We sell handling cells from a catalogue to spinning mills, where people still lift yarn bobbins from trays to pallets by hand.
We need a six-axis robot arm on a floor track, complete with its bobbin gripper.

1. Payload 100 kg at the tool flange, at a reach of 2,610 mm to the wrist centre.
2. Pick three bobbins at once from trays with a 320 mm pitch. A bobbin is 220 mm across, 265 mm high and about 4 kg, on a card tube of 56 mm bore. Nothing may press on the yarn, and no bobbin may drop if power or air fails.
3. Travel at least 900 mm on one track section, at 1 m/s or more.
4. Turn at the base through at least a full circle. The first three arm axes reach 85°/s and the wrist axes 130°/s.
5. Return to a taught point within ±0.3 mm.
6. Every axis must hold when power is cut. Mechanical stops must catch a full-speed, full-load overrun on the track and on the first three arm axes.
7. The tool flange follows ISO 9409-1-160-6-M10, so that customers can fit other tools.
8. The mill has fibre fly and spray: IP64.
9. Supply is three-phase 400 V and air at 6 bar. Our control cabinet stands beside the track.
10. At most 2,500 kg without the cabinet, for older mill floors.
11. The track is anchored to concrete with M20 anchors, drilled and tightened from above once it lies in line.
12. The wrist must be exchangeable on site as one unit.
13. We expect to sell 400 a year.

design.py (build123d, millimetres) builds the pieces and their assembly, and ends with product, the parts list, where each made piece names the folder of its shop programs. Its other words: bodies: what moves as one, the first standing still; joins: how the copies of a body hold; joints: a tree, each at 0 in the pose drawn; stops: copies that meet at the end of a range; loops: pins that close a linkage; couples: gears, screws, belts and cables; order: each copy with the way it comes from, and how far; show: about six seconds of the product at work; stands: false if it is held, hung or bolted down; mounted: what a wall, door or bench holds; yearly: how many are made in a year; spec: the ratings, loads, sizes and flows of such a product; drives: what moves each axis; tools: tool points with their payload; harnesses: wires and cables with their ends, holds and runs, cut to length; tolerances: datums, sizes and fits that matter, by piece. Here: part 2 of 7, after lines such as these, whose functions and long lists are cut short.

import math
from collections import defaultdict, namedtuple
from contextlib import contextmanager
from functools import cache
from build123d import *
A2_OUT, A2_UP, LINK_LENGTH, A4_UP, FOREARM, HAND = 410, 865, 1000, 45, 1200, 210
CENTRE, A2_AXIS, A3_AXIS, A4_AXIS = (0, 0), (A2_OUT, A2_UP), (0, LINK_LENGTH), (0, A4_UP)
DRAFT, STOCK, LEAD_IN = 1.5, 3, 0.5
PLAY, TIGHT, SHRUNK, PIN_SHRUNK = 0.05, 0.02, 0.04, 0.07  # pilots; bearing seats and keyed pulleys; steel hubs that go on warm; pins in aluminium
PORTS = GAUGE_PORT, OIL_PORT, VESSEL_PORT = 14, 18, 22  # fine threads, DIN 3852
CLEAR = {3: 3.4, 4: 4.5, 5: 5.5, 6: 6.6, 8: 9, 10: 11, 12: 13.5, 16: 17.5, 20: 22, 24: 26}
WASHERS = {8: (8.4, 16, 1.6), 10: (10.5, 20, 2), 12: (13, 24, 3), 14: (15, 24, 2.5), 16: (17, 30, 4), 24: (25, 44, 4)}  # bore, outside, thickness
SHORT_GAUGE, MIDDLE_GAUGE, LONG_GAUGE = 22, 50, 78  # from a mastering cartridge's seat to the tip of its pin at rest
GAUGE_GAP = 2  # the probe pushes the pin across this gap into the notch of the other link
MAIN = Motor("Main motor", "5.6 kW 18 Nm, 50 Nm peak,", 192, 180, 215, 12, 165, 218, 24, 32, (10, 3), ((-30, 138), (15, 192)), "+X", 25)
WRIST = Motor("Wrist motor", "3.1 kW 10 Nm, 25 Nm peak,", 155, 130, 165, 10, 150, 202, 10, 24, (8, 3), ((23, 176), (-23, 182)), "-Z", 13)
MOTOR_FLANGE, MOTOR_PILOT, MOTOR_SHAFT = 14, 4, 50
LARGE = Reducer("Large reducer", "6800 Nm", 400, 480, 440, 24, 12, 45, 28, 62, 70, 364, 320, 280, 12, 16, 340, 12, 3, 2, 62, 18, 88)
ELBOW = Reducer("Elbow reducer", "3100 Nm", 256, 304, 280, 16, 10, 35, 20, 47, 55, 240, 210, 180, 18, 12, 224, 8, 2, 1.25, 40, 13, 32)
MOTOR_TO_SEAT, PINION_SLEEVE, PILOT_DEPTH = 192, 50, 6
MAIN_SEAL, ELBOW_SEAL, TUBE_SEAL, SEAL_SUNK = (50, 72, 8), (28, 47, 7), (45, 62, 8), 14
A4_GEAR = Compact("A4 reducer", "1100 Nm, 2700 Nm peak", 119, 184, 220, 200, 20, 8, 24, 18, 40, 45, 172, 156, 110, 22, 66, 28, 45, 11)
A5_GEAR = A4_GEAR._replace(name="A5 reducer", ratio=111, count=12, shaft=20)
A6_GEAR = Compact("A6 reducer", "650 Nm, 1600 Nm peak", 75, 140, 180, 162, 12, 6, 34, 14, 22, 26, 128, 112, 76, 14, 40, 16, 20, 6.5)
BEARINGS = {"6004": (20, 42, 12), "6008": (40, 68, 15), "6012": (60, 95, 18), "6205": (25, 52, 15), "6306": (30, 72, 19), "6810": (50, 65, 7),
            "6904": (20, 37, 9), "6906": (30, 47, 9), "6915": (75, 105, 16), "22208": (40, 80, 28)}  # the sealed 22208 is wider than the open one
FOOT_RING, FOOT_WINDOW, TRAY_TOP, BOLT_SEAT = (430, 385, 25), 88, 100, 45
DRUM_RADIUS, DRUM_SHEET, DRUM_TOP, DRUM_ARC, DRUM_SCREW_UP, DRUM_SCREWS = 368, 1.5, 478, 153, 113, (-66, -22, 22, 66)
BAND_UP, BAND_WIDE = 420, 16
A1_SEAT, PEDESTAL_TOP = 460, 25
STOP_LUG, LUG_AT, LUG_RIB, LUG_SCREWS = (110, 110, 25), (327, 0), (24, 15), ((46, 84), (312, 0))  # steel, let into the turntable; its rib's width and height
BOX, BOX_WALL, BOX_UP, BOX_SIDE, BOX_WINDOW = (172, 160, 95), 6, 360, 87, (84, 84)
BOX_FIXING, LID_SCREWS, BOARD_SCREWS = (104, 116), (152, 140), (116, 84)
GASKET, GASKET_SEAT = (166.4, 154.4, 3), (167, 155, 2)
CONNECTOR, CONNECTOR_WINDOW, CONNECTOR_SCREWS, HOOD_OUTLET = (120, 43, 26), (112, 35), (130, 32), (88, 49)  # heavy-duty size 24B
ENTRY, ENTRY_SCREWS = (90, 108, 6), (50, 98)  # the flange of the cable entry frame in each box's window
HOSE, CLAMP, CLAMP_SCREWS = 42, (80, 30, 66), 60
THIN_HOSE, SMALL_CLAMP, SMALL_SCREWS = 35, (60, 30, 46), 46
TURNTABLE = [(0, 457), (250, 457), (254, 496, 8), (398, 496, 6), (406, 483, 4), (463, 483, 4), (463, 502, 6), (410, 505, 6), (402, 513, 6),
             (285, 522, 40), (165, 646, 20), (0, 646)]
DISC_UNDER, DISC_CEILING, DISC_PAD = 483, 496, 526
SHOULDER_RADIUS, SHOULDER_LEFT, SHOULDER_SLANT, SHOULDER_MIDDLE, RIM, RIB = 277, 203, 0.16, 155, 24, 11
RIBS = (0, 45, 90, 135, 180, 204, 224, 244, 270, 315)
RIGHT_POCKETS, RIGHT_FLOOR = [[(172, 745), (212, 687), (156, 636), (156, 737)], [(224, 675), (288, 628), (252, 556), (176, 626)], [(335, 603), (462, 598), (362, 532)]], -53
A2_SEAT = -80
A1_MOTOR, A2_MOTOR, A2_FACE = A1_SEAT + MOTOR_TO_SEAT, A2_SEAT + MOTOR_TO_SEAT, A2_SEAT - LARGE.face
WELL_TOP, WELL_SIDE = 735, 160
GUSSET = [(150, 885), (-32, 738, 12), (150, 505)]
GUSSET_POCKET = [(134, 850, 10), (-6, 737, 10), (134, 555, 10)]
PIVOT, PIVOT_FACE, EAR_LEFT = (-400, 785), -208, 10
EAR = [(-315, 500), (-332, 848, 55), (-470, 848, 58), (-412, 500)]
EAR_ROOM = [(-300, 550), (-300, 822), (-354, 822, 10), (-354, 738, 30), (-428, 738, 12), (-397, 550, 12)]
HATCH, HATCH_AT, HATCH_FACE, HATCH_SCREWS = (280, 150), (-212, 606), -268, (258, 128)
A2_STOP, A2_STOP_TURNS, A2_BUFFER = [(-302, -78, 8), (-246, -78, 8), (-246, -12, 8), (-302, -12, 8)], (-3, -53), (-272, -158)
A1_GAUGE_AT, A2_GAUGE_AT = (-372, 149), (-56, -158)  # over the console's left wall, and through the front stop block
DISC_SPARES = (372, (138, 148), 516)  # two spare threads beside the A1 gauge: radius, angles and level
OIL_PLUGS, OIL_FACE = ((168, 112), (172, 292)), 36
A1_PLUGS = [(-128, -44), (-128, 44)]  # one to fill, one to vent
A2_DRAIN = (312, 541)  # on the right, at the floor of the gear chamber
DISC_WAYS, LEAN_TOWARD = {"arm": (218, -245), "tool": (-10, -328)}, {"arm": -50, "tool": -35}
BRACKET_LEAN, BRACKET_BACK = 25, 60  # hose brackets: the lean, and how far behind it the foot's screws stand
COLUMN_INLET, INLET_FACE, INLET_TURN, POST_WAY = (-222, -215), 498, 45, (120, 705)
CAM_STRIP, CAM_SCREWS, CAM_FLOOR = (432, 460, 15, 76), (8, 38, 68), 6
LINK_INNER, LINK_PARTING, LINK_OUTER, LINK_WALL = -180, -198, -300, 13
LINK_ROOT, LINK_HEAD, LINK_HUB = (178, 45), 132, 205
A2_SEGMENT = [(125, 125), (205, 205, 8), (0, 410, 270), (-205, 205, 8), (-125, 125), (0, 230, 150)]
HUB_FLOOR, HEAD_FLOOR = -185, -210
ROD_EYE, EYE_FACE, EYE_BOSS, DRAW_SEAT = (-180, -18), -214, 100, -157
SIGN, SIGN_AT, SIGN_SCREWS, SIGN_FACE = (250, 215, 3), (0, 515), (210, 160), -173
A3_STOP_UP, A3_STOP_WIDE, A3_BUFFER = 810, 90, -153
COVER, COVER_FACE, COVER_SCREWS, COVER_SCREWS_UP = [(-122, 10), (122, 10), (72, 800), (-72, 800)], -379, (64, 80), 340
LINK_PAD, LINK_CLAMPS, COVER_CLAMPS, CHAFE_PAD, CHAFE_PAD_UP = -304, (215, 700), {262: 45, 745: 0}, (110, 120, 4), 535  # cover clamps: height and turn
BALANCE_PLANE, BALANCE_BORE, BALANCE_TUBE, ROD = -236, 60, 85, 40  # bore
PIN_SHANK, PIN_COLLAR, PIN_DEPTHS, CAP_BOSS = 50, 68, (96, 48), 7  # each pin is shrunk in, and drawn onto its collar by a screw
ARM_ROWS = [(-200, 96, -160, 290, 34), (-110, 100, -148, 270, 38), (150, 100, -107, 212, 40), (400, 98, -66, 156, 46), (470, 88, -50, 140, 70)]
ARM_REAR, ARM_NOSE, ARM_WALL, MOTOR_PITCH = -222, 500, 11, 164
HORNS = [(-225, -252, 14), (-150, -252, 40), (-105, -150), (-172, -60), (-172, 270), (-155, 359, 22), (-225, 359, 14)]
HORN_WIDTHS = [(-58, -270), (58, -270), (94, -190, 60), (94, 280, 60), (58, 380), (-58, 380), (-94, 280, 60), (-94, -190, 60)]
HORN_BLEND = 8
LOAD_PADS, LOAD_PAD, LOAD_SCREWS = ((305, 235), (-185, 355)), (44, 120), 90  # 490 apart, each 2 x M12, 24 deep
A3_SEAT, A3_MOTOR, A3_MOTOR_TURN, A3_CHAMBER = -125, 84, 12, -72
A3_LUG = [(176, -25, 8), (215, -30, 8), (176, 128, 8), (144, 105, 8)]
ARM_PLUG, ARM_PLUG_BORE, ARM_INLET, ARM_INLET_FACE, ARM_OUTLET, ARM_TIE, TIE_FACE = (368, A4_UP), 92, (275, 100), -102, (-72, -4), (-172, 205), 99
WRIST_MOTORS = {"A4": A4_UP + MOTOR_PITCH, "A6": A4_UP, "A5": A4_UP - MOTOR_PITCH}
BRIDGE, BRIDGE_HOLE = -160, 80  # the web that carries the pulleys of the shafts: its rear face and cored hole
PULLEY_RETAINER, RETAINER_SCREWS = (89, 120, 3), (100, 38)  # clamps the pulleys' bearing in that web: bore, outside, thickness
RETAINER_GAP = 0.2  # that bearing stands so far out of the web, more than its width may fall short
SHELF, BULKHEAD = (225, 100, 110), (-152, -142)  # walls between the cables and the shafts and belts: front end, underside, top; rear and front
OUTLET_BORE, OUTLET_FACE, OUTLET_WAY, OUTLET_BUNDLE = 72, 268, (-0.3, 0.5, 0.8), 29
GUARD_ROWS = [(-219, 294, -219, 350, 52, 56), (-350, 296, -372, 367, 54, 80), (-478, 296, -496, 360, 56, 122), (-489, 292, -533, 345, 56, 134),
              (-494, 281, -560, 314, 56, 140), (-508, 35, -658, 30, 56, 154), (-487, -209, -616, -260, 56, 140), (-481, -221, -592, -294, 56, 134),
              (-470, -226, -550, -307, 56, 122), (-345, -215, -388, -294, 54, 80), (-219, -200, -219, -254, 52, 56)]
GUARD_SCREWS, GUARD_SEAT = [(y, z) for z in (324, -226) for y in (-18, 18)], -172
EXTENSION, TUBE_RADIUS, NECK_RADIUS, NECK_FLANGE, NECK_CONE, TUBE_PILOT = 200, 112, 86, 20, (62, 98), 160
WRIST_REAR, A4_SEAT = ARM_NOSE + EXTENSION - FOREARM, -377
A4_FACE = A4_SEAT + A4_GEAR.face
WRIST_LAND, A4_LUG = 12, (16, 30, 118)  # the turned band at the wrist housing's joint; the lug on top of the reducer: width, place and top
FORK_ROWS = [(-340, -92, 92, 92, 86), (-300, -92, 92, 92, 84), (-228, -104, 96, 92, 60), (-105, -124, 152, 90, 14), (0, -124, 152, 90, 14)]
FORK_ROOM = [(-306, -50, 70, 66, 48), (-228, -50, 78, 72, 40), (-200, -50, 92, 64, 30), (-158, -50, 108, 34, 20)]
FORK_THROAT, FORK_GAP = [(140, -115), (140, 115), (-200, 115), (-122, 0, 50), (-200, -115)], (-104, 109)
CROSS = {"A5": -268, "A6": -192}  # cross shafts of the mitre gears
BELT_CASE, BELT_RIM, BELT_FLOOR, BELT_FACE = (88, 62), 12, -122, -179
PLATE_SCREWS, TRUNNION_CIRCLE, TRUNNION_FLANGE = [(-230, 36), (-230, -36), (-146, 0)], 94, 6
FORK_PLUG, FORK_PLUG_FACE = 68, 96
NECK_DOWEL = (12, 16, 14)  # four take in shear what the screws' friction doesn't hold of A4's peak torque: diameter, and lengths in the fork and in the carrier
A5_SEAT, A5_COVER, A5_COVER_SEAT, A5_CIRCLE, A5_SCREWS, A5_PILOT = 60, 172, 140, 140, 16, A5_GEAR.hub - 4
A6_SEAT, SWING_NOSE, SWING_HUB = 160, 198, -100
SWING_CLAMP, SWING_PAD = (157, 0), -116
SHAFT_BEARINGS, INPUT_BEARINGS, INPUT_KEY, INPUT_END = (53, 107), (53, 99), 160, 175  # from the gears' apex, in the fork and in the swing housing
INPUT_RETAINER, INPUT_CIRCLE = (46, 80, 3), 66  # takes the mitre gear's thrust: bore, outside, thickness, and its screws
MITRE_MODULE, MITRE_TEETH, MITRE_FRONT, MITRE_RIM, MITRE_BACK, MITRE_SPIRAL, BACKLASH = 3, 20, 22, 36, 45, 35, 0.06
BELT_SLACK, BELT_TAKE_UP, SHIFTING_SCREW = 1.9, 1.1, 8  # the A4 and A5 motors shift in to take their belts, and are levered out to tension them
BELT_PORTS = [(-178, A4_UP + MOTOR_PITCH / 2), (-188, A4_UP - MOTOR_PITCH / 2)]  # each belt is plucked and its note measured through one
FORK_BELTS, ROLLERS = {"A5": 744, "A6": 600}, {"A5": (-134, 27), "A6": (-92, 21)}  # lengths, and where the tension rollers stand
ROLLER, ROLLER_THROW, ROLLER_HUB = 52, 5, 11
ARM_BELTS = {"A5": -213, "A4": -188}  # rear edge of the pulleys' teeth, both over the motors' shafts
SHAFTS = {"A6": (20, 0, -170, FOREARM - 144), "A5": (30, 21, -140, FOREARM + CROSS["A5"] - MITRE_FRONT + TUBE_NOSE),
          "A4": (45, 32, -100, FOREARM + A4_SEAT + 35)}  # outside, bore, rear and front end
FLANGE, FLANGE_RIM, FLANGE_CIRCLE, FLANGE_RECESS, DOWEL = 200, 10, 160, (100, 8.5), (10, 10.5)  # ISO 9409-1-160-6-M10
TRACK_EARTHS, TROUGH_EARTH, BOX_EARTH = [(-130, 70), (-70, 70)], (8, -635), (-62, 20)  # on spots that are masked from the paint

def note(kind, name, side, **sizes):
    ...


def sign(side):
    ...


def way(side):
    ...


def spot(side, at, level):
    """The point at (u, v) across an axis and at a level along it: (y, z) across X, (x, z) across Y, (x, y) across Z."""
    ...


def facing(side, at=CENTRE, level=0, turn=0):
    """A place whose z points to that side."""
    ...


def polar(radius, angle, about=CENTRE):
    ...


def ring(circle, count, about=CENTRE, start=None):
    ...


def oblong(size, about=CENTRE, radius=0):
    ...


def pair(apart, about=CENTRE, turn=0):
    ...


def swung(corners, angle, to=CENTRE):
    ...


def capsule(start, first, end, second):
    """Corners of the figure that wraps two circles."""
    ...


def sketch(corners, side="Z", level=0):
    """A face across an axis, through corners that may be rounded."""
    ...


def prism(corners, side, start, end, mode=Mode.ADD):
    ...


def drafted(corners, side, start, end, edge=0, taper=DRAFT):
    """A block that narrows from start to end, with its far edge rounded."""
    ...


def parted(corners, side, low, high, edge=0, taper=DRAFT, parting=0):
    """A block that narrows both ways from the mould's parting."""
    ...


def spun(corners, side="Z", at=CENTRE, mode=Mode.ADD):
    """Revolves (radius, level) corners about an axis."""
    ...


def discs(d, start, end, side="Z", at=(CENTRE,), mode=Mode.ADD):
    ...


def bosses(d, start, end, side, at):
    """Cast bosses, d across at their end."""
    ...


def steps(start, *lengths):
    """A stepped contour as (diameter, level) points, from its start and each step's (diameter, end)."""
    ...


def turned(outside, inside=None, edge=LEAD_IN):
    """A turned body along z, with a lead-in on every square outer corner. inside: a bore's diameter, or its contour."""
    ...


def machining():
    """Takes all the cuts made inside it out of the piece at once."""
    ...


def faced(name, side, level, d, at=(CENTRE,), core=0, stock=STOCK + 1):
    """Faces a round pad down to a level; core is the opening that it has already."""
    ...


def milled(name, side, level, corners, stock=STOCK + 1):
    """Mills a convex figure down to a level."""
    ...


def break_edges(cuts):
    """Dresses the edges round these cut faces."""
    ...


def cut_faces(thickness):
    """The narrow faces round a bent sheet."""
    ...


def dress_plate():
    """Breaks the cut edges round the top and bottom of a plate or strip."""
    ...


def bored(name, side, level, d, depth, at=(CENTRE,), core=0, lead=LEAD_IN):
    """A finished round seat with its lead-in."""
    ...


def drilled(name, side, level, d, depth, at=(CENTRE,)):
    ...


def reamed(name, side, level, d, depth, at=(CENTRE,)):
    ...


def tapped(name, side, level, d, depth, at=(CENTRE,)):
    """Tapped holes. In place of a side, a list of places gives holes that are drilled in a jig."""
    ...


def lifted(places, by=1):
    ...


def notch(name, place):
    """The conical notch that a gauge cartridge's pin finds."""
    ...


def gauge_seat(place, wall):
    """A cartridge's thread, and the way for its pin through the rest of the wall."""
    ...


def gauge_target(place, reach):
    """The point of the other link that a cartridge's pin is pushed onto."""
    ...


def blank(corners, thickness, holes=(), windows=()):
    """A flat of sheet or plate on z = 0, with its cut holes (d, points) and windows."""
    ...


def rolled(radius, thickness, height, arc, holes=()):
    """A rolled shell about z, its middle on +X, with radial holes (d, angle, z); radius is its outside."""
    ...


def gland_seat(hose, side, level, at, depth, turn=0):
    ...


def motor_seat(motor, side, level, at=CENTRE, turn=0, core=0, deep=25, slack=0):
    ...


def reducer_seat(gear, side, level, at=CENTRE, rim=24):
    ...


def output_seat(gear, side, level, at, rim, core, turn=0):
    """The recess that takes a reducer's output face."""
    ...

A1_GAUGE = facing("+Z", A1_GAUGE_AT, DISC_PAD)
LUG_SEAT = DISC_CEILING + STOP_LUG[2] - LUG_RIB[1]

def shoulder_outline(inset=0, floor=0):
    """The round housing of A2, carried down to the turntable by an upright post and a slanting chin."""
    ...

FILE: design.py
def rib_pockets():
    """The ten pockets between the shoulder's ribs."""
    with BuildSketch() as plan:
        add(sketch(shoulder_outline(RIM, 34)))
        for angle in RIBS:
            add(sketch(swung(oblong((500, RIB), (250, 0)), angle, A2_AXIS)), mode=Mode.SUBTRACT)
        corners = [v for f in plan.faces() for v in f.vertices()
                   if 5 < Vector.get_angle(*[e.tangent_at(Vector(v)) for e in f.edges() if e.distance_to(v) < 1e-4]) < 175]
        fillet(corners, 12)
    pockets = []
    for face in plan.faces():
        with BuildPart() as pocket:
            extrude(face, SHOULDER_LEFT, taper=1.2)
            fillet(pocket.faces().sort_by(Axis.Z)[-1].edges(), 6)
        pockets.append(pocket.part.moved(facing("-Y", level=SHOULDER_LEFT + 2)))
    return pockets


@cache
def shoulder():
    with BuildPart() as housing:
        add(parted(shoulder_outline(), "Y", A2_SEAT - STOCK, SHOULDER_LEFT, taper=2.2))
        split(bisect_by=Plane(spot("Y", A2_AXIS, SHOULDER_MIDDLE), z_dir=(SHOULDER_SLANT, 1, SHOULDER_SLANT)), keep=Keep.BOTTOM)
        fillet([e for e in housing.edges() if e.bounding_box().min.Y > 50 and e.center().Z > 520 and (e.geom_type != GeomType.LINE or e.center().X > A2_OUT)], 7)
        add(rib_pockets(), mode=Mode.SUBTRACT)
        add([drafted([(*p, 8) for p in pocket], "Y", A2_SEAT - STOCK - 1, RIGHT_FLOOR, 4, 3) for pocket in RIGHT_POCKETS], mode=Mode.SUBTRACT)
        spun([(0, -2), (214, -2), (104, 52), (0, 52)], "Y", A2_AXIS)
        add(drafted(oblong((218, 218), A2_AXIS, 30), "Y", SHOULDER_LEFT + 2, A2_MOTOR - 2), mode=Mode.SUBTRACT)
        add(drafted(oblong((212, 212), A2_AXIS, 30), "Y", 1, A2_MOTOR + STOCK))
        bosses(48, 1, OIL_FACE + 2, "Y", [polar(*plug, A2_AXIS) for plug in OIL_PLUGS])
    return housing.part


def a2_stop(k):
    """The outline of an A2 stop block: the rear one, or its mirror image under the chin."""
    return swung([(u * (1 - 2 * k), v, r) for u, v, r in A2_STOP], A2_STOP_TURNS[k], A2_AXIS)


def on_draft(at, normal, pull, taper=DRAFT):
    """A place on a cast wall, which leans toward the pull by its draft."""
    return Plane(at, z_dir=way(normal) + way(pull) * math.tan(math.radians(taper))).location


A2_BUFFERS = [on_draft(spot("Y", swung([(A2_BUFFER[0] * (1 - 2 * k), A2_STOP[2][1] + A2_BUFFER[1] * math.tan(math.radians(DRAFT)))], turn, A2_AXIS)[0], A2_BUFFER[1]),
                       spot("Y", polar(1, 90 + turn), 0), "-Y") for k, turn in enumerate(A2_STOP_TURNS)]
A2_GAUGE = on_draft(spot("Y", swung([(A2_GAUGE_AT[1] * math.tan(math.radians(DRAFT)) - A2_STOP[0][0], A2_GAUGE_AT[0])], A2_STOP_TURNS[1], A2_AXIS)[0], A2_GAUGE_AT[1]),
                    spot("Y", polar(1, A2_STOP_TURNS[1]), 0), "-Y")
DISC_BRACKETS = {name: Pos(*polar(16, LEAN_TOWARD[name], at), DISC_PAD) * Rot(0, 0, LEAN_TOWARD[name] - 90) for name, at in DISC_WAYS.items()}
A1_FILLERS = [facing("+Z", at, TURNTABLE[-1][1]) for at in A1_PLUGS]
A1_PAD = oblong((204, 204), radius=24)
CAM_POINTS = [polar(sum(CAM_STRIP[:2]) / 2, angle) for angle in CAM_SCREWS]


def on_plan(place, corners):
    return [(*tuple((place * Pos(u, v)).position)[:2], *rest) for u, v, *rest in corners]


def bracket_holes(place):
    """Where a hose bracket is screwed down, when its hose rises through place."""
    return on_plan(place, pair(CLAMP_SCREWS, (0, CLAMP[2] / 2 + BRACKET_BACK)))


@cache
def motor_well():
    """The walls round the A1 motor, still solid, with the gusset and ribs of their left side."""
    with BuildPart() as well:
        add(drafted([(145, 508), (145, WELL_TOP), (-340, WELL_TOP), (-340, 508)], "Y", 0, WELL_SIDE))
        add(drafted([(0, WELL_TOP - 2), (-330, WELL_TOP - 2), (-330, WELL_TOP - 19), (-53, WELL_TOP - 19, 8), (-53, 540), (-37, 540), (-37, WELL_TOP - 19, 8),
                     (0, WELL_TOP - 19)], "Y", WELL_SIDE - 10, SHOULDER_LEFT - 2))
        prism([(200, -10), (200, 215), (-10, 215), (-190, WELL_SIDE + 4, 30), (-335, 5), (-335, -10)], "Z", 500, 760, Mode.INTERSECT)
        add(drafted(GUSSET, "Y", 0, SHOULDER_LEFT - 1, 4))
        add(drafted(GUSSET_POCKET, "Y", SHOULDER_LEFT, WELL_SIDE - 2, 6, 3), mode=Mode.SUBTRACT)
    return well.part


@cache
def column_skin():
    with BuildPart() as skin:
        add(drafted(oblong((HATCH[0] + 18, HATCH[1] + 42), (HATCH_AT[0], HATCH_AT[1] - 12), 18), "Y", 0, HATCH_FACE - STOCK))
        add(drafted([(-400, 506), (-60, 506), (-60, WELL_TOP, 12), (-330, 838, 12), (-400, 838)], "Y", 0, -WELL_SIDE + 4, 5))
        add(parted(EAR, "Y", -WELL_SIDE + 2, EAR_LEFT - 2, 5))
        bosses(90, 20 - WELL_SIDE, PIVOT_FACE - STOCK, "Y", [PIVOT])
        bosses(84, 2, EAR_LEFT + STOCK, "Y", [PIVOT])
        add(drafted(oblong((HATCH[0] - 44, HATCH[1] - 20), HATCH_AT, 24), "Y", HATCH_FACE - STOCK - 1, -100, 8), mode=Mode.SUBTRACT)
        spun(TURNTABLE)
        prism(A1_PAD, "Z", 630, A1_MOTOR + STOCK)
        add(motor_well())
        add(shoulder())
        for k in (0, 1):
            add(drafted(a2_stop(k), "Y", 0, LINK_INNER + 2, 3))
        for angle in (55, -31):  # lifting lugs
            spun([(0, -68), (21, -68, 14), (27, 0, 60), (15, 80, 10), (0, 80)], "Y", polar(SHOULDER_RADIUS + 2, angle, A2_AXIS))
        add(drafted(oblong((60, 24), (A2_OUT, A2_UP + 274), 6), "Y", 0, 104, 3))
        discs(40, 500, DISC_PAD + 2, "Z", [A1_GAUGE_AT])
        for place in DISC_BRACKETS.values():
            prism(on_plan(place, oblong((90, 80), (0, 73), 8)), "Z", 500, DISC_PAD + STOCK)
    return skin.part


@cache
def column_rooms():
    """The gear chambers of A1 and A2, the motor well and the pivot's bore."""
    with BuildPart() as a1:
        spun([(0, 440), (197, 440), (197, 510), (236, 510, 8), (236, 534, 10), (147, 626, 12), (28, 626), (28, A1_MOTOR + STOCK), (0, A1_MOTOR + STOCK)])
        discs(36, 608, 640, "Z", ring(MAIN.circle, 4), Mode.SUBTRACT)
    with BuildPart() as a2:
        prism(shoulder_outline(RIM + 2, 34), "Y", -33, -15)
        spun([(0, 500), (310, 500), (150, 665), (0, 665)], mode=Mode.SUBTRACT)
        spun([(0, -100), (197, -100), (197, -16), (84, 42, 10), (80, 92, 10), (28, 92), (28, 130), (0, 130)], "Y", A2_AXIS)
    with BuildPart() as well:
        prism([(126, -142, 10), (126, 146, 10), (-184, 146, 20), (-312, 4, 20), (-312, -142, 10)], "Z", 545, 900)
        spun([(0, 500), (286, 523), (166, 647, 20), (0, 647)], mode=Mode.SUBTRACT)
        prism(A1_PAD, "Z", 630, A1_MOTOR + STOCK, Mode.SUBTRACT)
        prism(EAR_ROOM, "Y", -136, -14)
        prism([(-32, 704, 6), (-32, 640, 6), (30, 640, 6), (-16, 704, 6)], "Y", 140, 175)
        discs(40, 120, 166, "X", [POST_WAY])
    with BuildPart() as pivot:
        discs(ROD - 8, PIVOT_FACE - 10, EAR_LEFT + 10, "Y", [PIVOT])
    return a1.part, a2.part, well.part, pivot.part


def make_column():
    with BuildPart() as column:
        add(column_skin())
        for room in column_rooms():
            add(room, mode=Mode.SUBTRACT)
        with machining():
            reducer_seat(LARGE, "-Z", A1_SEAT)
            bored("cable ways", "-Z", DISC_UNDER + 10, 66, 40, list(DISC_WAYS.values()), lead=0)
            gland_seat(THIN_HOSE, "-Z", INLET_FACE, COLUMN_INLET, 48, INLET_TURN)
            tapped("cam strip screws", "-Z", DISC_UNDER, 6, 13, CAM_POINTS)
            milled("pocket of the stop lug", "-Z", LUG_SEAT, oblong(STOP_LUG, LUG_AT, 11), LUG_SEAT - DISC_CEILING + 2)
            tapped("lug screws", "-Z", LUG_SEAT, 12, 23, oblong(*LUG_SCREWS))
            for side, level, at in (("+Z", A1_MOTOR, CENTRE), ("+Y", A2_MOTOR, A2_AXIS)):
                milled("motor face", side, level, oblong((208, 208), at, 22))
                motor_seat(MAIN, side, level, at, core=56)
                bored("seal seat", side, level - MOTOR_PILOT - 1, MAIN_SEAL[1], SEAL_SUNK - MOTOR_PILOT - 1, [at], 56)
            faced("gauge pad", "+Z", DISC_PAD, 44, [A1_GAUGE_AT])
            radius, angles, level = DISC_SPARES
            tapped("spare threads", lifted([facing("+Z", polar(radius, angle), level) for angle in angles]), 0, 6, 12)
            for place in DISC_BRACKETS.values():
                milled("bracket pad", "+Z", DISC_PAD, on_plan(place, oblong((96, 86), (0, 73), 11)))
                tapped("bracket screws", "+Z", DISC_PAD, 6, 15, bracket_holes(place))
            plugs = [polar(*plug, A2_AXIS) for plug in OIL_PLUGS]
            faced("oil plug seats", "+Y", OIL_FACE, 34, plugs)
            tapped("A2 oil plugs", "+Y", OIL_FACE, OIL_PORT, 44, plugs)
            tapped("A1 oil plugs", lifted(A1_FILLERS), 0, OIL_PORT, 24)
            faced("pivot cap seat", "+Y", EAR_LEFT, 90, [PIVOT])
            reducer_seat(LARGE, "-Y", A2_SEAT, A2_AXIS, 6)
            drilled("A2 drain", "-Y", A2_SEAT - STOCK, 14, 58, [A2_DRAIN])
            tapped("A2 drain plug", "-Y", A2_SEAT - STOCK, OIL_PORT, 14, [A2_DRAIN])
            faced("pivot collar seat", "-Y", PIVOT_FACE, 96, [PIVOT])
            bored("pivot bore", "-Y", PIVOT_FACE, PIN_SHANK, PIN_DEPTHS[0] + 2, [PIVOT], ROD - 8)
            milled("hatch face", "-Y", HATCH_FACE, oblong((HATCH[0] + 30, HATCH[1] + 12), (HATCH_AT[0], HATCH_AT[1] + 5), 11))
            tapped("hatch screws", "-Y", HATCH_FACE, 6, 14, oblong(HATCH_SCREWS, HATCH_AT))
            tapped("buffer studs", lifted(A2_BUFFERS), 0, 10, 20)
            gauge_seat(A1_GAUGE, DISC_PAD - DISC_UNDER)
            gauge_seat(A2_GAUGE, 50)
    return column.part


def link_outline(inset=0, start=LINK_ROOT[1]):
    """The link arm's side view: straight flanks that run into the round head."""
    right, left = capsule((0, LINK_ROOT[1]), LINK_ROOT[0] - inset, A3_AXIS, LINK_HEAD - inset)[:2]
    half = LINK_ROOT[0] - inset - (LINK_ROOT[0] - LINK_HEAD) * (start - LINK_ROOT[1]) / (LINK_LENGTH - LINK_ROOT[1])
    return [(-half, start, 34), (half, start, 34), (*right[:2], right[2] - 1), (*left[:2], left[2] - 1)]


A3_BUFFERS = [on_draft((k * (A3_STOP_WIDE / 2 - (A3_BUFFER - LINK_INNER + 2) * math.tan(math.radians(DRAFT))), A3_BUFFER, A3_STOP_UP), (k, 0, 0), "+Y") for k in (1, -1)]
COVER_POSTS = oblong(COVER_SCREWS, (0, COVER_SCREWS_UP)) + pair(COVER_SCREWS[0], (0, 660))
LEAK_HOLES = pair(200) + pair(110, A3_AXIS)
LINK_WINDOWS = [(0, 290), (0, 480), (0, 590)]  # core prints
ARM_GAUGE = facing("+Y", (0, A3_STOP_UP - LINK_LENGTH), -40)
A3_NOTCH = facing("+Y", (0, A3_STOP_UP), gauge_target(ARM_GAUGE, LONG_GAUGE).Y)
A2_TARGET = gauge_target(A2_GAUGE, LONG_GAUGE) - spot("Y", A2_AXIS, 0)
A2_NOTCH = on_draft(A2_TARGET, (A2_TARGET.X, 0, A2_TARGET.Z), "+Y")
HUB_CLOCK = math.degrees(math.atan(ROD_EYE[1] / ROD_EYE[0]))  # so that the eye pin's boss stands midway between two screws
HUB_SCREWS = swung(ring(LARGE.out_circle, LARGE.out_count), HUB_CLOCK)


def eye_boss():
    return parted(oblong((EYE_BOSS, EYE_BOSS), ROD_EYE, EYE_BOSS / 2 - 1), "Y", EYE_FACE - STOCK, -146, parting=LINK_PARTING)


def notch_pad():
    """On the hub's rim, under the A2 gauge."""
    x, y, z = A2_TARGET
    reach = math.hypot(x, z) + (y - LINK_PARTING) * math.tan(math.radians(DRAFT))
    return drafted(swung(oblong((44, 28), (reach - 22, 0), 8), math.degrees(math.atan2(z, x))), "Y", LINK_PARTING, y + 12, 3)


@cache
def link_skin():
    with BuildPart() as skin:
        add(drafted(link_outline(), "Y", LINK_PARTING, LINK_OUTER, 24, 4))
        split(bisect_by=Plane((0, LINK_PARTING - 6, LINK_ROOT[1]), z_dir=(0, 1, 0.75)))
        add(drafted(link_outline(), "Y", LINK_PARTING, LINK_INNER, 14, 4))
        rim = A2_FACE + PILOT_DEPTH + STOCK
        spun([(0, LINK_PARTING - 4), (LINK_HUB - 3, LINK_PARTING - 4), (LINK_HUB, LINK_PARTING), (LINK_HUB - 3, rim), (152, rim), (150, rim - 6),
              (122, rim - 6), (119, rim - 15, 3), (0, rim - 15)], "Y")
        rim = LINK_INNER + PILOT_DEPTH + STOCK
        spun([(0, LINK_PARTING + 4), (118, LINK_PARTING + 4), (116, rim), (98, rim), (96, rim - 6), (0, rim - 6)], "Y", A3_AXIS)
        spun([(0, rim), (76, rim), (71, rim - 15, 3), (0, rim - 15)], "Y", A3_AXIS, Mode.SUBTRACT)
        add(drafted(A2_SEGMENT, "Y", LINK_PARTING, -140, 5))  # meets the A2 buffers
        add([eye_boss(), notch_pad()])
        add(drafted(oblong((A3_STOP_WIDE, 50), (0, A3_STOP_UP), 6), "Y", LINK_INNER - 2, -130, 4))
        bosses(20, -132, A3_NOTCH.position.Y, "Y", [(0, A3_STOP_UP)])
        bosses(34, LINK_INNER - 2, SIGN_FACE + 2, "Y", oblong(SIGN_SCREWS, SIGN_AT))
        bosses(24, LINK_OUTER + 2, LINK_PAD - 2, "Y", COVER_POSTS)
        for z in LINK_CLAMPS:
            add(drafted(oblong((88, 38), (0, z), 6), "Y", LINK_OUTER + 2, LINK_PAD - 2))
        add(drafted(capsule((0, 830), 50, A3_AXIS, 114), "Y", LINK_OUTER - 1, HEAD_FLOOR - 2, 4, 3), mode=Mode.SUBTRACT)
    return skin.part


def hub_well():
    with BuildPart() as well:
        spun([(0, HUB_FLOOR - 2), (158, HUB_FLOOR - 2, 2.5), (163, LINK_OUTER - 1), (0, LINK_OUTER - 1)], "Y")
        add(eye_boss(), mode=Mode.SUBTRACT)
    return well.part


def eye_room():
    mouth, floor = EYE_FACE - STOCK - 1, EYE_FACE + PIN_DEPTHS[1] - 2
    with BuildPart() as room:
        spun([(0, mouth), (PIN_SHANK / 2 - STOCK, mouth), (PIN_SHANK / 2 - STOCK, floor, 3), (0, floor)], "Y", ROD_EYE)
    return room.part


@cache
def link_room():
    with BuildPart() as room:
        prism([(-153, 80, 30), (153, 80, 30), (116, 900, 30), (-116, 900, 30)], "Y", LINK_INNER - LINK_WALL, LINK_OUTER + LINK_WALL)
        fillet(room.faces().filter_by(Axis.Y).edges(), 14)
        split(bisect_by=Plane((0, LINK_PARTING - 6, LINK_ROOT[1] + 26), z_dir=(0, 1, 0.75)))
        discs(356, LINK_INNER, LINK_OUTER, "Y", mode=Mode.SUBTRACT)
        prism(capsule((0, 830), 65, A3_AXIS, 129), "Y", LINK_INNER, LINK_OUTER, Mode.SUBTRACT)
        split(bisect_by=Plane.XY.offset(125))
        discs(44, LINK_OUTER + 20, LINK_OUTER - 20, "Y", LINK_WINDOWS[:1])
        discs(80, LINK_OUTER + 20, LINK_OUTER - 20, "Y", LINK_WINDOWS[1:])
    return room.part


def make_link_arm():
    with BuildPart() as link:
        add(link_skin())
        add([hub_well(), eye_room(), link_room()], mode=Mode.SUBTRACT)
        with machining():
            drilled("leak holes", "+Y", A2_FACE, 9, A2_FACE - HEAD_FLOOR + 4, LEAK_HOLES)
            output_seat(LARGE, "+Y", A2_FACE, CENTRE, 412, 238, HUB_CLOCK)
            output_seat(ELBOW, "+Y", LINK_INNER, A3_AXIS, 240, 142)
            faced("sign bosses", "+Y", SIGN_FACE, 38, oblong(SIGN_SCREWS, SIGN_AT))
            tapped("sign screws", "+Y", SIGN_FACE, 8, 24, oblong(SIGN_SCREWS, SIGN_AT))
            tapped("buffer studs", lifted(A3_BUFFERS), 0, 10, 20)
            notch("A2 notch", A2_NOTCH)
            notch("A3 notch", A3_NOTCH)
            beside = [p for p in HUB_SCREWS if math.dist(p, ROD_EYE) < EYE_BOSS * 0.7]
            faced("hub screw seats", "-Y", HUB_FLOOR, WASHERS[16][1] + 2, [p for p in HUB_SCREWS if p not in beside])
            faced("screw seats beside the eye pin", "-Y", HUB_FLOOR, WASHERS[16][1] + 2, beside, stock=HUB_FLOOR - EYE_FACE + STOCK + 1)
            faced("head screw seats", "-Y", HEAD_FLOOR, WASHERS[12][1] + 2, ring(ELBOW.out_circle, ELBOW.out_count, A3_AXIS))
            faced("eye pin seat", "-Y", EYE_FACE, EYE_BOSS + 6, [ROD_EYE])
            bored("eye pin bore", "-Y", EYE_FACE, PIN_SHANK, PIN_DEPTHS[1] + 1, [ROD_EYE])
            bored("draw screw head", "+Y", A2_FACE + PILOT_DEPTH, 24, A2_FACE + PILOT_DEPTH - DRAW_SEAT, [ROD_EYE], lead=0)
            drilled("draw screw", "+Y", DRAW_SEAT, CLEAR[10], 10, [ROD_EYE])
            faced("cover bosses", "-Y", LINK_PAD, 28, COVER_POSTS)
            tapped("cover posts", "-Y", LINK_PAD, 8, 21, COVER_POSTS)
            for z in LINK_CLAMPS:
                milled("clamp pad", "-Y", LINK_PAD, oblong((96, 46), (0, z), 11))
                tapped("clamp screws", "-Y", LINK_PAD, 6, 20, pair(CLAMP_SCREWS, (0, z)))
    return link.part


def arm_section(x, half, low, high, radius, wall=0):
    half, low, high, radius = half - wall, low + wall, high - wall, radius - wall
    lean = half * math.tan(math.radians(2))
    return sketch([(0, low), (half, low + lean, radius), (half, high - lean, radius), (0, high), (-half, high - lean, radius), (-half, low + lean, radius)], "X", x)


MOTOR_SEATS = {name: (0, z - (z - A4_UP) / MOTOR_PITCH * (BELT_SLACK - BELT_TAKE_UP) / 2) for name, z in WRIST_MOTORS.items()}
BELT_PORT_FACE = -99
A3_FILLER = Rot(0, 58, 0) * facing("+X", (A3_CHAMBER - 10.5, 0), 157.5)  # the arm turns it up to fill and down to drain


def horn_edge(edge):
    """Where the flanks of the two horns meet their tips and fronts."""
    box = edge.bounding_box()
    return box.min.Y * box.max.Y > 1 and box.max.X > HORNS[0][0] + 4 and box.size.Z > 1e-3


@cache
def arm_skin():
    with BuildPart() as skin:
        add(parted(HORNS, "Y", -100, 100))
        prism(HORN_WIDTHS, "X", -240, -90, Mode.INTERSECT)
        fillet([e for e in skin.edges() if horn_edge(e)], HORN_BLEND)
        loft([arm_section(*row) for row in ARM_ROWS])
        spun([(0, 425), (92, 425), (TUBE_RADIUS + 1, 468, 8), (TUBE_RADIUS + 1, ARM_NOSE + STOCK), (0, ARM_NOSE + STOCK)], "X", A4_AXIS)
        spun([(0, -205), (78, -205), (72, -104, 40), (0, -94)], "X", (0, WRIST_MOTORS["A5"]))
        spun([(0, 0), (160, 0), (156, A3_SEAT - STOCK), (0, A3_SEAT - STOCK)], "Y")
        add(drafted(A3_LUG, "Y", -90, -166, 4))  # meets the A3 buffers
        add(drafted([(-55, -140), (-22, -214, 16), (22, -214, 16), (55, -140)], "Y", ARM_GAUGE.position.Y, -100, 5))
        x, top = LOAD_PADS[0]
        for z, flare in ((140, 12), (top + 4, -0.5)):
            with BuildSketch(Plane((x, 0, z))):
                Ellipse(LOAD_PAD[0] / 2 + flare, LOAD_PAD[1] / 2 + flare)
        loft()
        bosses(ARM_PLUG_BORE + 16, 80, 102, "Y", [ARM_PLUG])
        bosses(84, -80, -104, "Y", [ARM_INLET])
        bosses(36, 88, TIE_FACE, "Y", [ARM_TIE])
        bosses(32, -88, BELT_PORT_FACE, "Y", BELT_PORTS)
        add(parted(oblong((OUTLET_BORE + 20, 28), (ARM_OUTLET[0], OUTLET_FACE - 11), 4), "Y", -50, 44))
    return skin.part

@cache
def arm_rooms():
    """The hollow for shafts and belts, and the A3 gear chamber."""
    with BuildPart() as room:
        loft([arm_section(*row, ARM_WALL) for row in ARM_ROWS])
        split(bisect_by=Plane.YZ.offset(440), keep=Keep.BOTTOM)
        spun([(0, -199), (60, -199), (58, -116, 14), (0, -116)], "X", (0, WRIST_MOTORS["A5"]))
        prism(oblong((144, 84), (0, -162), 20), "X", -197, -146)
        spun([(0, A3_CHAMBER + 14), (138, A3_CHAMBER + 14, 10), (152, -110), (0, -110)], "Y", mode=Mode.SUBTRACT)
        prism(swung(oblong((222, 222), radius=32), A3_MOTOR_TURN), "Y", 68, 110, Mode.SUBTRACT)
        discs(34, 48, 80, "Y", ring(MAIN.circle, 4, start=45 + A3_MOTOR_TURN), Mode.SUBTRACT)
        prism(oblong((220, 124), A4_AXIS), "X", BRIDGE - STOCK, BRIDGE + 23, Mode.SUBTRACT)
        (front, under, top), (rear, wall) = SHELF, BULKHEAD
        prism([(rear, under), (front, under, 4), (front, top, 4), (wall, top, 8), (wall, 300), (rear, 300)], "Y", -110, 110, Mode.SUBTRACT)
        discs(BRIDGE_HOLE, BRIDGE - 10, BRIDGE + 30, "X", [A4_AXIS])
        prism(oblong((96, MOTOR_PITCH), (0, A4_UP - MOTOR_PITCH / 2)), "X", ARM_BELTS["A5"] - 2, -190)
        discs(140, 430, ARM_NOSE + 20, "X", [A4_AXIS])
        discs(WRIST.pilot - 2 * STOCK, -190, ARM_REAR - 20, "X", [(0, z) for z in WRIST_MOTORS.values()])
        discs(ARM_PLUG_BORE - 6, 60, 120, "Y", [ARM_PLUG])
        discs(70, 50, 120, "Y")
    with BuildPart() as chamber:
        spun([(0, A3_CHAMBER), (ELBOW.body / 2 - 6, A3_CHAMBER, 5), (ELBOW.body / 2 - STOCK, A3_SEAT - 5), (0, A3_SEAT - 5)], "Y")
    return room.part, chamber.part


def make_arm():
    with BuildPart() as arm:
        add(arm_skin())
        for room in arm_rooms():
            add(room, mode=Mode.SUBTRACT)
        with machining():
            reducer_seat(ELBOW, "-Y", A3_SEAT, rim=14)
            bored("seal seat", "-Y", A3_CHAMBER, ELBOW_SEAL[1], ELBOW_SEAL[2] + 1)
            bored("pinion way", "-Y", A3_CHAMBER + ELBOW_SEAL[2] + 1, 34, 8, lead=0)
            gland_seat(HOSE, "-Y", ARM_INLET_FACE, ARM_INLET, 26)
            milled("motor recess", "+Y", A3_MOTOR, swung(oblong((202, 202), radius=24), A3_MOTOR_TURN), 20)
            motor_seat(MAIN, "+Y", A3_MOTOR, turn=A3_MOTOR_TURN, core=70)
            faced("plug seat", "+Y", 100, ARM_PLUG_BORE + 20, [ARM_PLUG], ARM_PLUG_BORE - 6)
            bored("plug bore", "+Y", 100, ARM_PLUG_BORE, 22, [ARM_PLUG], ARM_PLUG_BORE - 6)
            milled("motor wall", "-X", ARM_REAR, oblong((250, 680), (0, 57), 32))
            for name, at in MOTOR_SEATS.items():
                motor_seat(WRIST, "-X", ARM_REAR, at, core=WRIST.pilot - 2 * STOCK - 1, deep=29, slack=(BELT_SLACK + BELT_TAKE_UP) * (name in ARM_BELTS))
            faced("bearing web", "-X", BRIDGE + RETAINER_GAP, PULLEY_RETAINER[1] + 2, [A4_AXIS], BRIDGE_HOLE)
            bored("pulley bearing seat", "-X", BRIDGE + RETAINER_GAP, BEARINGS["6012"][1] - TIGHT, BEARINGS["6012"][2] - RETAINER_GAP, [A4_AXIS], BRIDGE_HOLE)
            tapped("retainer screws", "-X", BRIDGE, 5, 15, oblong(RETAINER_SCREWS, A4_AXIS))
            drilled("guard screws", "-X", ARM_REAR, CLEAR[10], 56, GUARD_SCREWS)
            faced("nose", "+X", ARM_NOSE, 250, [A4_AXIS], 140)
            bored("extension pilot", "+X", ARM_NOSE, TUBE_PILOT, PILOT_DEPTH, [A4_AXIS], 140)
            tapped("extension screws", "+X", ARM_NOSE, 8, 19, ring(A4_GEAR.circle, A4_GEAR.count, A4_AXIS))
            faced("upper guard screw seats", "+X", GUARD_SEAT, 22, GUARD_SCREWS[:2], stock=16)
            faced("lower guard screw seats", "+X", GUARD_SEAT, 22, GUARD_SCREWS[2:], stock=42)
            for x, top in LOAD_PADS:
                milled("load pad", "+Z", top, oblong((96, 160), (x, 0), 11), 6)
                tapped("load screws", "+Z", top, 12, 24, pair(LOAD_SCREWS, (x, 0), 90))
            faced("cable outlet seat", "+Z", OUTLET_FACE, OUTLET_BORE + 14, [ARM_OUTLET], stock=5)
            bored("cable outlet", "+Z", OUTLET_FACE, OUTLET_BORE, 30, [ARM_OUTLET])
            tapped("belt ports", "-Y", BELT_PORT_FACE, OIL_PORT, 18, BELT_PORTS)
            for side in ("+Y", "-Y"):
                tapped("tie points", side, sign(side) * TIE_FACE, 5, 17, [ARM_TIE])
            drilled("vent", "-Y", -101, 6, 16, [ARM_PLUG])
            drilled("gauge pin way", "-Y", -101, 6, 50, [(0, ARM_GAUGE.position.Z)])
            tapped("gauge cartridge", lifted([ARM_GAUGE]), 0, 8, 13)
            tapped("oil plug", lifted([A3_FILLER]), 0, OIL_PORT, 44)
    return arm.part


def guard_section(x0, z0, x1, z1, inner, outer, wall=0):
    deep, radius = math.dist((x0, z0), (x1, z1)) - wall, 14 - wall / 2
    half = [(wall + 2, inner - wall, radius), (deep - 7, outer - 2.4 * wall, radius)]
    figure = sketch([(wall, 0), *((u, -v, r) for u, v, r in half), (deep, 0), *half[::-1]])
    out = Vector(x1 - x0, 0, z1 - z0)
    return figure.moved(Plane((x0, 0, z0), x_dir=out, z_dir=out.cross(Vector(0, 1, 0))).location)


@cache
def guard_skin():
    with BuildPart() as skin:
        for k in range(0, len(GUARD_ROWS) - 1, 2):
            loft([guard_section(*row) for row in GUARD_ROWS[k:k + 3]])
    return skin.part


GUARD_WALL, GUARD_PRINTS, PRINT_ENDS = 16, [(0, -110), (0, 150)], (-540, -480)  # the core prints face the motors


@cache
def guard_room():
    with BuildPart() as room:
        for k in range(0, len(GUARD_ROWS) - 1, 2):
            loft([guard_section(*row, GUARD_WALL) for row in GUARD_ROWS[k:k + 3]])
        split(bisect_by=Plane.YZ.offset(ARM_REAR - 36), keep=Keep.BOTTOM)
        discs(60, *PRINT_ENDS, "X", GUARD_PRINTS)
    return room.part


def make_motor_guard():
    with BuildPart() as guard:
        add(guard_skin())
        add(guard_room(), mode=Mode.SUBTRACT)
        split(bisect_by=Plane.YZ.offset(ARM_REAR), keep=Keep.BOTTOM)
        tapped("guard screws", "+X", ARM_REAR, 10, 24, GUARD_SCREWS)
    return guard.part


EXTENSION_ROOM = [(0, -30), (70, -30), (70, 66, 20), (86, 100, 20), (86, 160, 8), (72, 172, 6), (72, 230), (0, 230)]
EXTENSION_CLAMP = (EXTENSION - 42, 104)  # along the tube, and the flat's distance from its axis
LIFTING_EYE = (EXTENSION - 16, 54)  # along the tube, and round it


def make_arm_extension():
    with BuildPart() as tube:
        turned([*steps(1 - PILOT_DEPTH, (TUBE_PILOT - 2 * PLAY, 0), (2 * TUBE_RADIUS + 2, NECK_FLANGE), (2 * NECK_RADIUS, NECK_CONE[0])),
                (2 * TUBE_RADIUS, NECK_CONE[1]), (2 * TUBE_RADIUS, EXTENSION)])
        note("groove", "back of the flange", "+Z", d=2 * NECK_RADIUS, start=NECK_FLANGE, end=NECK_FLANGE + 8)
        spun(EXTENSION_ROOM, mode=Mode.SUBTRACT)
        bored("wrist pilot", "+Z", EXTENSION, TUBE_PILOT, PILOT_DEPTH, core=144)
        tapped("wrist screws", "+Z", EXTENSION, 8, 21, ring(A4_GEAR.circle, A4_GEAR.count))
        drilled("flange screws", "-Z", 0, CLEAR[8], NECK_FLANGE + 1, ring(A4_GEAR.circle, A4_GEAR.count))
        z, flat = EXTENSION_CLAMP
        milled("clamp flat", "-X", -flat, oblong((120, 34), (0, z), 11), 9)
        tapped("clamp screws", "-X", -flat, 6, 16, pair(CLAMP_SCREWS, (0, z)))
        tapped("lifting eye", lifted([Rot(0, 0, LIFTING_EYE[1]) * facing("+X", (0, LIFTING_EYE[0]), TUBE_RADIUS)]), 0, 10, 19)
    return tube.part


# The A4 gauge lies under the wrist and points forward; the rear of the belt case comes before it at +90 degrees, where A4 is mastered
GAUGE_BAR, GAUGE_FLAT = (16, 25, 21), TUBE_RADIUS - 1.2  # the bar's width and thickness, and the gauge's place beside it
A4_NOTCH = CROSS["A5"] - BELT_CASE[1] - 4
GAUGE_BAR_SEAT = facing("-Y", level=-GAUGE_FLAT)
A4_GAUGE = facing("-Y", (-GAUGE_BAR[2], GAUGE_BAR[1] / 2), A4_NOTCH - WRIST_REAR - LONG_GAUGE - GAUGE_GAP)
GAUGE_BAR_SCREWS = [(0, A4_SEAT - WRIST_REAR - back) for back in (62, 36)]


def make_gauge_bar():
    wide, thick, beside = GAUGE_BAR
    start, seat, far = GAUGE_BAR_SCREWS[0][1] - 10, A4_GAUGE.position.Y, -beside - 13
    with BuildPart() as bar:
        blank([(-wide / 2, start, 3), (wide / 2, start, 3), (wide / 2, seat + wide, 3), (far, seat + wide, 2), (far, seat, 1), (-wide / 2, seat, 1)], thick)
        drilled("screws", "+Z", thick, CLEAR[5], thick + 1, GAUGE_BAR_SCREWS)
        tapped("gauge cartridge", lifted([A4_GAUGE]), 0, 8, wide + 4)
    return bar.part


def make_wrist_housing():
    length = A4_SEAT - WRIST_REAR
    with BuildPart() as housing:
        turned([*steps(1 - PILOT_DEPTH, (TUBE_PILOT - 2 * PLAY, 0), (2 * TUBE_RADIUS - 3, WRIST_LAND), (2 * TUBE_RADIUS, length - 26)),
                (A4_GEAR.flange - 4, length - 18), (A4_GEAR.flange - 4, length)],
               steps(1 - PILOT_DEPTH, (52, 4), (TUBE_SEAL[1], 4 + TUBE_SEAL[2]), (176, length - 26), (A4_GEAR.body, length)), 1)
        for side, level in (("+Z", length), ("-Z", 0)):
            drilled("long screws", side, level, CLEAR[8], length / 2 + 2, ring(A4_GEAR.circle, A4_GEAR.count))
        milled("gauge flat", "-Y", -GAUGE_FLAT, oblong((60, 70), (0, length - 45), 11), 2)
        tapped("gauge bar screws", "-Y", -GAUGE_FLAT, 5, 14, GAUGE_BAR_SCREWS)
    return housing.part


def fork_section(x, right, left, half, radius):
    lean = half * math.tan(math.radians(DRAFT))
    return sketch([(right, 0), (right + lean, -half, radius), (left - lean, -half, radius), (left, 0), (left - lean, half, radius), (right + lean, half, radius)], "X", x)


def belt_case(inset=0):
    return capsule(CENTRE, BELT_CASE[0] - inset, (CROSS["A5"], 0), BELT_CASE[1] - inset)


BELT_COVER_SCREWS = ([polar(BELT_CASE[0] - BELT_RIM / 2, a) for a in (-90, -30, 30, 90)] + [polar(BELT_CASE[1] - BELT_RIM / 2, a, (CROSS["A5"], 0)) for a in (100, 180, 260)]
                     + [(CROSS["A5"] / 2, k * (sum(BELT_CASE) - BELT_RIM) / 2) for k in (-1, 1)])
CROSS_AXES = [(x, 0) for x in CROSS.values()]
NECK_DOWELS = ring(A4_GEAR.posts, 4, start=0)
ROLLER_SCREWS = {name: (x - ROLLER_THROW, z) for name, (x, z) in ROLLERS.items()}
FORK_FILLER = facing("-Z", (-250, 0), -FORK_ROWS[1][3])  # A4 turns it up to fill, level to check and down to drain the oil bath
FORK_GAUGE = facing("-Y", (102, 0), -FLANGE / 2 - GAUGE_GAP - SHORT_GAUGE)  # in an ear on the right cheek
NECK_NOTCH = facing("-X", (-GAUGE_FLAT - GAUGE_BAR[1] / 2, GAUGE_BAR[2]), A4_NOTCH)
WRIST_BUFFER, A5_BUFFER_UP = (16, 10, 6), 76  # on the slopes of the fork's throat


def throat_place(k):
    (far, high), (near, *_) = FORK_THROAT[2:4]
    return Plane((near + (far - near) * A5_BUFFER_UP / high, 0, k * A5_BUFFER_UP), z_dir=(high, 0, k * (near - far))).location


A5_BUFFERS = [throat_place(k) for k in (-1, 1)]


@cache
def fork_skin():
    with BuildPart() as skin:
        add(parted([(-340, -60), (-340, BELT_FACE - 5), (100, BELT_FACE - 5), (100, -60)], "Z", -95, 95))
        prism(belt_case(), "Y", -200, -50, Mode.INTERSECT)
        loft([fork_section(*row) for row in FORK_ROWS], ruled=True)
        _, right, left, half, radius = FORK_ROWS[-1]
        lean = half * math.tan(math.radians(DRAFT))
        revolve(sketch([(right, 0), (left, 0), (left - lean, half, radius), (right + lean, half, radius)], "X"), Axis.Y, 180)
        spun([(0, 60), (54, 60), (44, FORK_PLUG_FACE + 2), (0, FORK_PLUG_FACE + 2)], "Y", CROSS_AXES[0])
        x, seat, _ = FORK_GAUGE.position
        add(parted([(70, seat - 2), (x + 11, seat - 2, 2), (x + 11, FORK_GAP[0] - 1, 2), (70, FORK_GAP[0] - 1)], "Z", -14, 14))
        x, y, z = NECK_NOTCH.position
        add(parted(oblong((24, 18), (x + 12 - z * math.tan(math.radians(DRAFT)), y), 3), "Z", -z - 8, z + 8))
    return skin.part


@cache
def fork_rooms():
    """The gap between the cheeks, the gear room and the belt case."""
    with BuildPart() as gap:
        prism(FORK_THROAT, "Y", -120, 120)
        prism([(150, FORK_GAP[0]), (150, FORK_GAP[1]), (-195, FORK_GAP[1], 80), (-195, FORK_GAP[0], 70)], "Z", -120, 120, Mode.INTERSECT)
        discs(A5_GEAR.carrier + 4, A5_SEAT + A5_GEAR.face - STOCK, 120, "Y", mode=Mode.SUBTRACT)
    with BuildPart() as gears:
        loft([fork_section(*row) for row in FORK_ROOM], ruled=True)
        discs(60, -360, -300, "X")
        discs(FORK_PLUG - 6, 40, 120, "Y", CROSS_AXES[:1])
        discs(60, -40, BELT_FLOOR - 2, "Y", CROSS_AXES)
    with BuildPart() as belts:
        prism(belt_case(BELT_RIM), "Y", BELT_FLOOR - 2, -200)
    return gap.part, gears.part, belts.part


def make_wrist_fork():
    with BuildPart() as fork:
        add(fork_skin())
        for room in fork_rooms():
            add(room, mode=Mode.SUBTRACT)
        with machining():
            seat = A5_SEAT + A5_GEAR.face
            milled("reducer seat in the gap", "+X", -84, oblong((66, 232), (seat - 33, 0), 32), 168)
            milled("cover face", "-Y", BELT_FACE, belt_case(-10), 6)
            milled("belt case floor", "-Y", BELT_FLOOR, belt_case(BELT_RIM + 2), 3)
            bored("cross shaft seats", "-Y", BELT_FLOOR, BEARINGS["6008"][1] - TIGHT, -BELT_FLOOR - SHAFT_BEARINGS[0], CROSS_AXES, 60)
            bored("gear ways", "-Y", -SHAFT_BEARINGS[0], 65, 8, CROSS_AXES, 60, 0)
            bored("trunnion seat", "-Y", BELT_FLOOR, 80, 20)
            tapped("trunnion screws", "-Y", BELT_FLOOR, 6, 21, ring(TRUNNION_CIRCLE, 6, start=0))
            tapped("belt cover screws", "-Y", BELT_FACE, 5, 12, BELT_COVER_SCREWS)
            tapped("plate screws", "-Y", BELT_FLOOR, 5, 11, PLATE_SCREWS)
            tapped("roller screws", "-Y", BELT_FLOOR, 6, 13, list(ROLLER_SCREWS.values()))
            faced("gauge seat", "-Y", FORK_GAUGE.position.Y, 24, [(FORK_GAUGE.position.X, 0)])
            gauge_seat(FORK_GAUGE, 20)
            notch("A4 notch", NECK_NOTCH)
            tapped("oil plug", lifted([FORK_FILLER]), 0, OIL_PORT, 28)
            tapped("buffer studs", lifted(A5_BUFFERS), 0, WRIST_BUFFER[2], 17)
            faced("cover seat", "+Y", A5_COVER_SEAT, A5_COVER + 1, stock=14)
            bored("cover pilot", "+Y", A5_COVER_SEAT, A5_PILOT, A5_COVER_SEAT - seat + 1)
            drilled("cover screws", "+Y", A5_COVER_SEAT, CLEAR[10], A5_COVER_SEAT - seat + 1, ring(A5_CIRCLE, A5_SCREWS))
            faced("plug seat", "+Y", FORK_PLUG_FACE, 92, CROSS_AXES[:1], FORK_PLUG - 6, 6)
            bored("plug bore", "+Y", FORK_PLUG_FACE, FORK_PLUG, 32, CROSS_AXES[:1], FORK_PLUG - 6)
            faced("neck", "-X", A4_FACE - 4, 200, core=60, stock=5)
            bored("reducer pilot", "-X", A4_FACE - 4, A4_GEAR.carrier, 4, core=60)
            bored("tube bearing seat", "-X", A4_FACE, BEARINGS["6306"][1] - TIGHT, BEARINGS["6306"][2], core=60)
            bored("gear way", "-X", A4_FACE + BEARINGS["6306"][2], 66, 9, core=60, lead=0)
            end = SHAFTS["A6"][3] - FOREARM
            bored("shaft bearing seat", "-X", FORK_ROOM[-1][0], BEARINGS["6004"][1] - TIGHT, end - FORK_ROOM[-1][0], lead=0)
            bored("relief", "-X", end, 34, 2, lead=0)
            tapped("reducer screws", "-X", A4_FACE, 10, 19, ring(A4_GEAR.posts, 8))
            reamed("reducer dowels", "-X", A4_FACE, *NECK_DOWEL[:2], NECK_DOWELS)
    return fork.part


SWING_GAUGE = facing("+Y", (SWING_NOSE - 10, 0), A6_GEAR.flange / 2 + GAUGE_GAP + SHORT_GAUGE)
INPUT_FACE = INPUT_BEARINGS[1] + BEARINGS["6205"][2]
SWING_FILLER = facing("-X", (-20, 0), -110)  # for the oil bath of the last mitre pair and the A5 reducer


@cache
def swing_skin():
    with BuildPart() as skin:
        spun([(0, 40), (FLANGE / 2, 40), (FLANGE / 2, SWING_NOSE + STOCK), (0, SWING_NOSE + STOCK)], "X")
        spun([(0, A5_SEAT + STOCK), (113, A5_SEAT + STOCK), (116, 110), (0, 110)], "Y", mode=Mode.SUBTRACT)
        spun([(0, SWING_HUB - STOCK), (66, SWING_HUB - STOCK), (106, -70, 20), (112, 0), (110, A5_SEAT + STOCK), (0, A5_SEAT + STOCK)], "Y")
        add(drafted(oblong((40, 76), (SWING_NOSE - 18, 0), 12), "Y", 70, SWING_GAUGE.position.Y, 3))
        add(drafted(oblong(CLAMP, SWING_CLAMP, 8), "Y", -70, SWING_PAD - 2))
    return skin.part


@cache
def swing_room():
    with BuildPart() as room:
        spun([(0, -110), (30, -110), (30, -40), (50, -40, 4), (56, -58, 6), (89, -58, 14), (89, 80), (0, 80)], "Y")
        for z in (-62, 62):
            prism(oblong((84, 24), (72, z), 8), "Y", -40, 25)
        discs(96, 49, 110, "X", mode=Mode.SUBTRACT)
        spun([(0, 40), (20, 40), (20, 56), (23, 59), (23, INPUT_FACE + STOCK), (38, INPUT_FACE + STOCK), (38, 128), (67, 128), (67, A6_SEAT + STOCK),
              (88, A6_SEAT + STOCK), (88, 220), (0, 220)], "X")
    return room.part


def make_swing_housing():
    with BuildPart() as swing:
        add(swing_skin())
        add(swing_room(), mode=Mode.SUBTRACT)
        with machining():
            faced("reducer seat", "+Y", A5_SEAT, A5_GEAR.flange + 4, core=170)
            bored("reducer pilot", "+Y", A5_SEAT, A5_GEAR.body, A5_GEAR.spigot + 1, core=90)
            tapped("reducer screws", "+Y", A5_SEAT, 8, 20, ring(A5_GEAR.circle, A5_GEAR.count))
            gauge_seat(SWING_GAUGE, 25)
            notch("A5 notch", facing("-Y", (FORK_GAUGE.position.X, 0), -FLANGE / 2))
            faced("hub", "-Y", SWING_HUB, 150, core=60)
            bored("trunnion bearing seat", "-Y", SWING_HUB, BEARINGS["6915"][1] - TIGHT, BEARINGS["6915"][2], core=60)
            floor = SWING_HUB + BEARINGS["6915"][2]
            bored("relief", "-Y", floor, 94, 2, core=60, lead=0)
            bored("sleeve bearing seat", "-Y", floor + 2, BEARINGS["6306"][1] - TIGHT, -MITRE_BACK - floor - 2, core=60)
            bored("gear way", "-Y", -MITRE_BACK, 66, 7, core=60, lead=0)
            milled("clamp pad", "-Y", SWING_PAD, oblong((90, 40), SWING_CLAMP, 11))
            tapped("clamp screws", "-Y", SWING_PAD, 6, 17, pair(CLAMP_SCREWS, SWING_CLAMP))
            faced("nose", "+X", SWING_NOSE, 250, core=170)
            bored("flange room", "+X", SWING_NOSE, A6_GEAR.flange + 2, SWING_NOSE - A6_SEAT, core=134)
            bored("reducer pilot", "+X", A6_SEAT, A6_GEAR.body, A6_GEAR.spigot + 1, core=76)
            floor = A6_SEAT - A6_GEAR.spigot - 1
            bored("retainer room", "+X", floor, INPUT_RETAINER[1] + 2, floor - INPUT_FACE, core=46)
            bored("shaft bearing seat", "+X", INPUT_FACE, BEARINGS["6205"][1] - TIGHT, INPUT_FACE - INPUT_BEARINGS[0], core=40)
            bored("shaft way", "+X", INPUT_BEARINGS[0], INPUT_RETAINER[0], 6, core=40, lead=0)
            tapped("retainer screws", "+X", INPUT_FACE, 5, 11, ring(INPUT_CIRCLE, 4))
            tapped("reducer screws", "+X", A6_SEAT, 6, 14, ring(A6_GEAR.circle, A6_GEAR.count))
            tapped("oil plug", lifted([SWING_FILLER], 2), 0, OIL_PORT, 27)
    return swing.part


# ======== Covers and boxes ========


def make_drum_half():
    with BuildPart() as drum:
        rolled(DRUM_RADIUS, DRUM_SHEET, DRUM_TOP - TRAY_TOP, DRUM_ARC, [(8, angle, DRUM_SCREW_UP - TRAY_TOP) for angle in DRUM_SCREWS])
        break_edges(cut_faces(DRUM_SHEET))
    return drum.part


def make_drum_band():
    with BuildPart() as band:
        rolled(DRUM_RADIUS + 3, 3, BAND_WIDE, DRUM_ARC)
        dress_plate()
    return band.part


def box_skin():
    return drafted(oblong(BOX, radius=8), "Z", BOX[2] + 2, -2, taper=1.2)


def box_opening(wall):
    x, y, corner = BOX[0] / 2 - wall, BOX[1] / 2 - wall, 22
    half = [(x, corner - y, 8), (x, y - corner, 8), (x - corner, y, 8), (corner - x, y, 8)]
    return half + swung(half, 180)


def box_room():
    return drafted(box_opening(BOX_WALL), "Z", BOX[2] + 2, BOX_WALL + 2, 3)


BOX_PORT, BOX_PORT_FACE = (0, 58), 2.5 - BOX[1] / 2


def box_faces():
    milled("back", "-Z", 0, oblong((200, 190), radius=32))
    milled("cable window", "-Z", BOX_WALL + 3, oblong(BOX_WINDOW, radius=12), BOX_WALL + 3)
    drilled("fixing screws", "-Z", 0, CLEAR[6], 10, oblong(BOX_FIXING))
    tapped("entry frame screws", "-Z", 0, 4, 10, oblong(ENTRY_SCREWS))
    milled("rim", "+Z", BOX[2], oblong((200, 190), radius=32))
    milled("gasket seat", "+Z", BOX[2] - GASKET_SEAT[2], oblong(GASKET_SEAT, radius=6), GASKET_SEAT[2] + 0.5)
    tapped("lid screws", "+Z", BOX[2], 5, 12, oblong(LID_SCREWS))


def make_motor_box():
    with BuildPart() as box:
        add(box_skin())
        add(box_room(), mode=Mode.SUBTRACT)
        with machining():
            box_faces()
            milled("connector seat", "-Y", BOX_PORT_FACE, oblong((CONNECTOR[0] + 32, 54), BOX_PORT, 11))
            milled("connector window", "-Y", BOX_PORT_FACE + 8, oblong(CONNECTOR_WINDOW, BOX_PORT, 6), 8)
            tapped("connector screws", "-Y", BOX_PORT_FACE, 4, 9, oblong(CONNECTOR_SCREWS, BOX_PORT))
            tapped("earth stud", "-Z", 0, 6, 11, [BOX_EARTH])
    return box.part
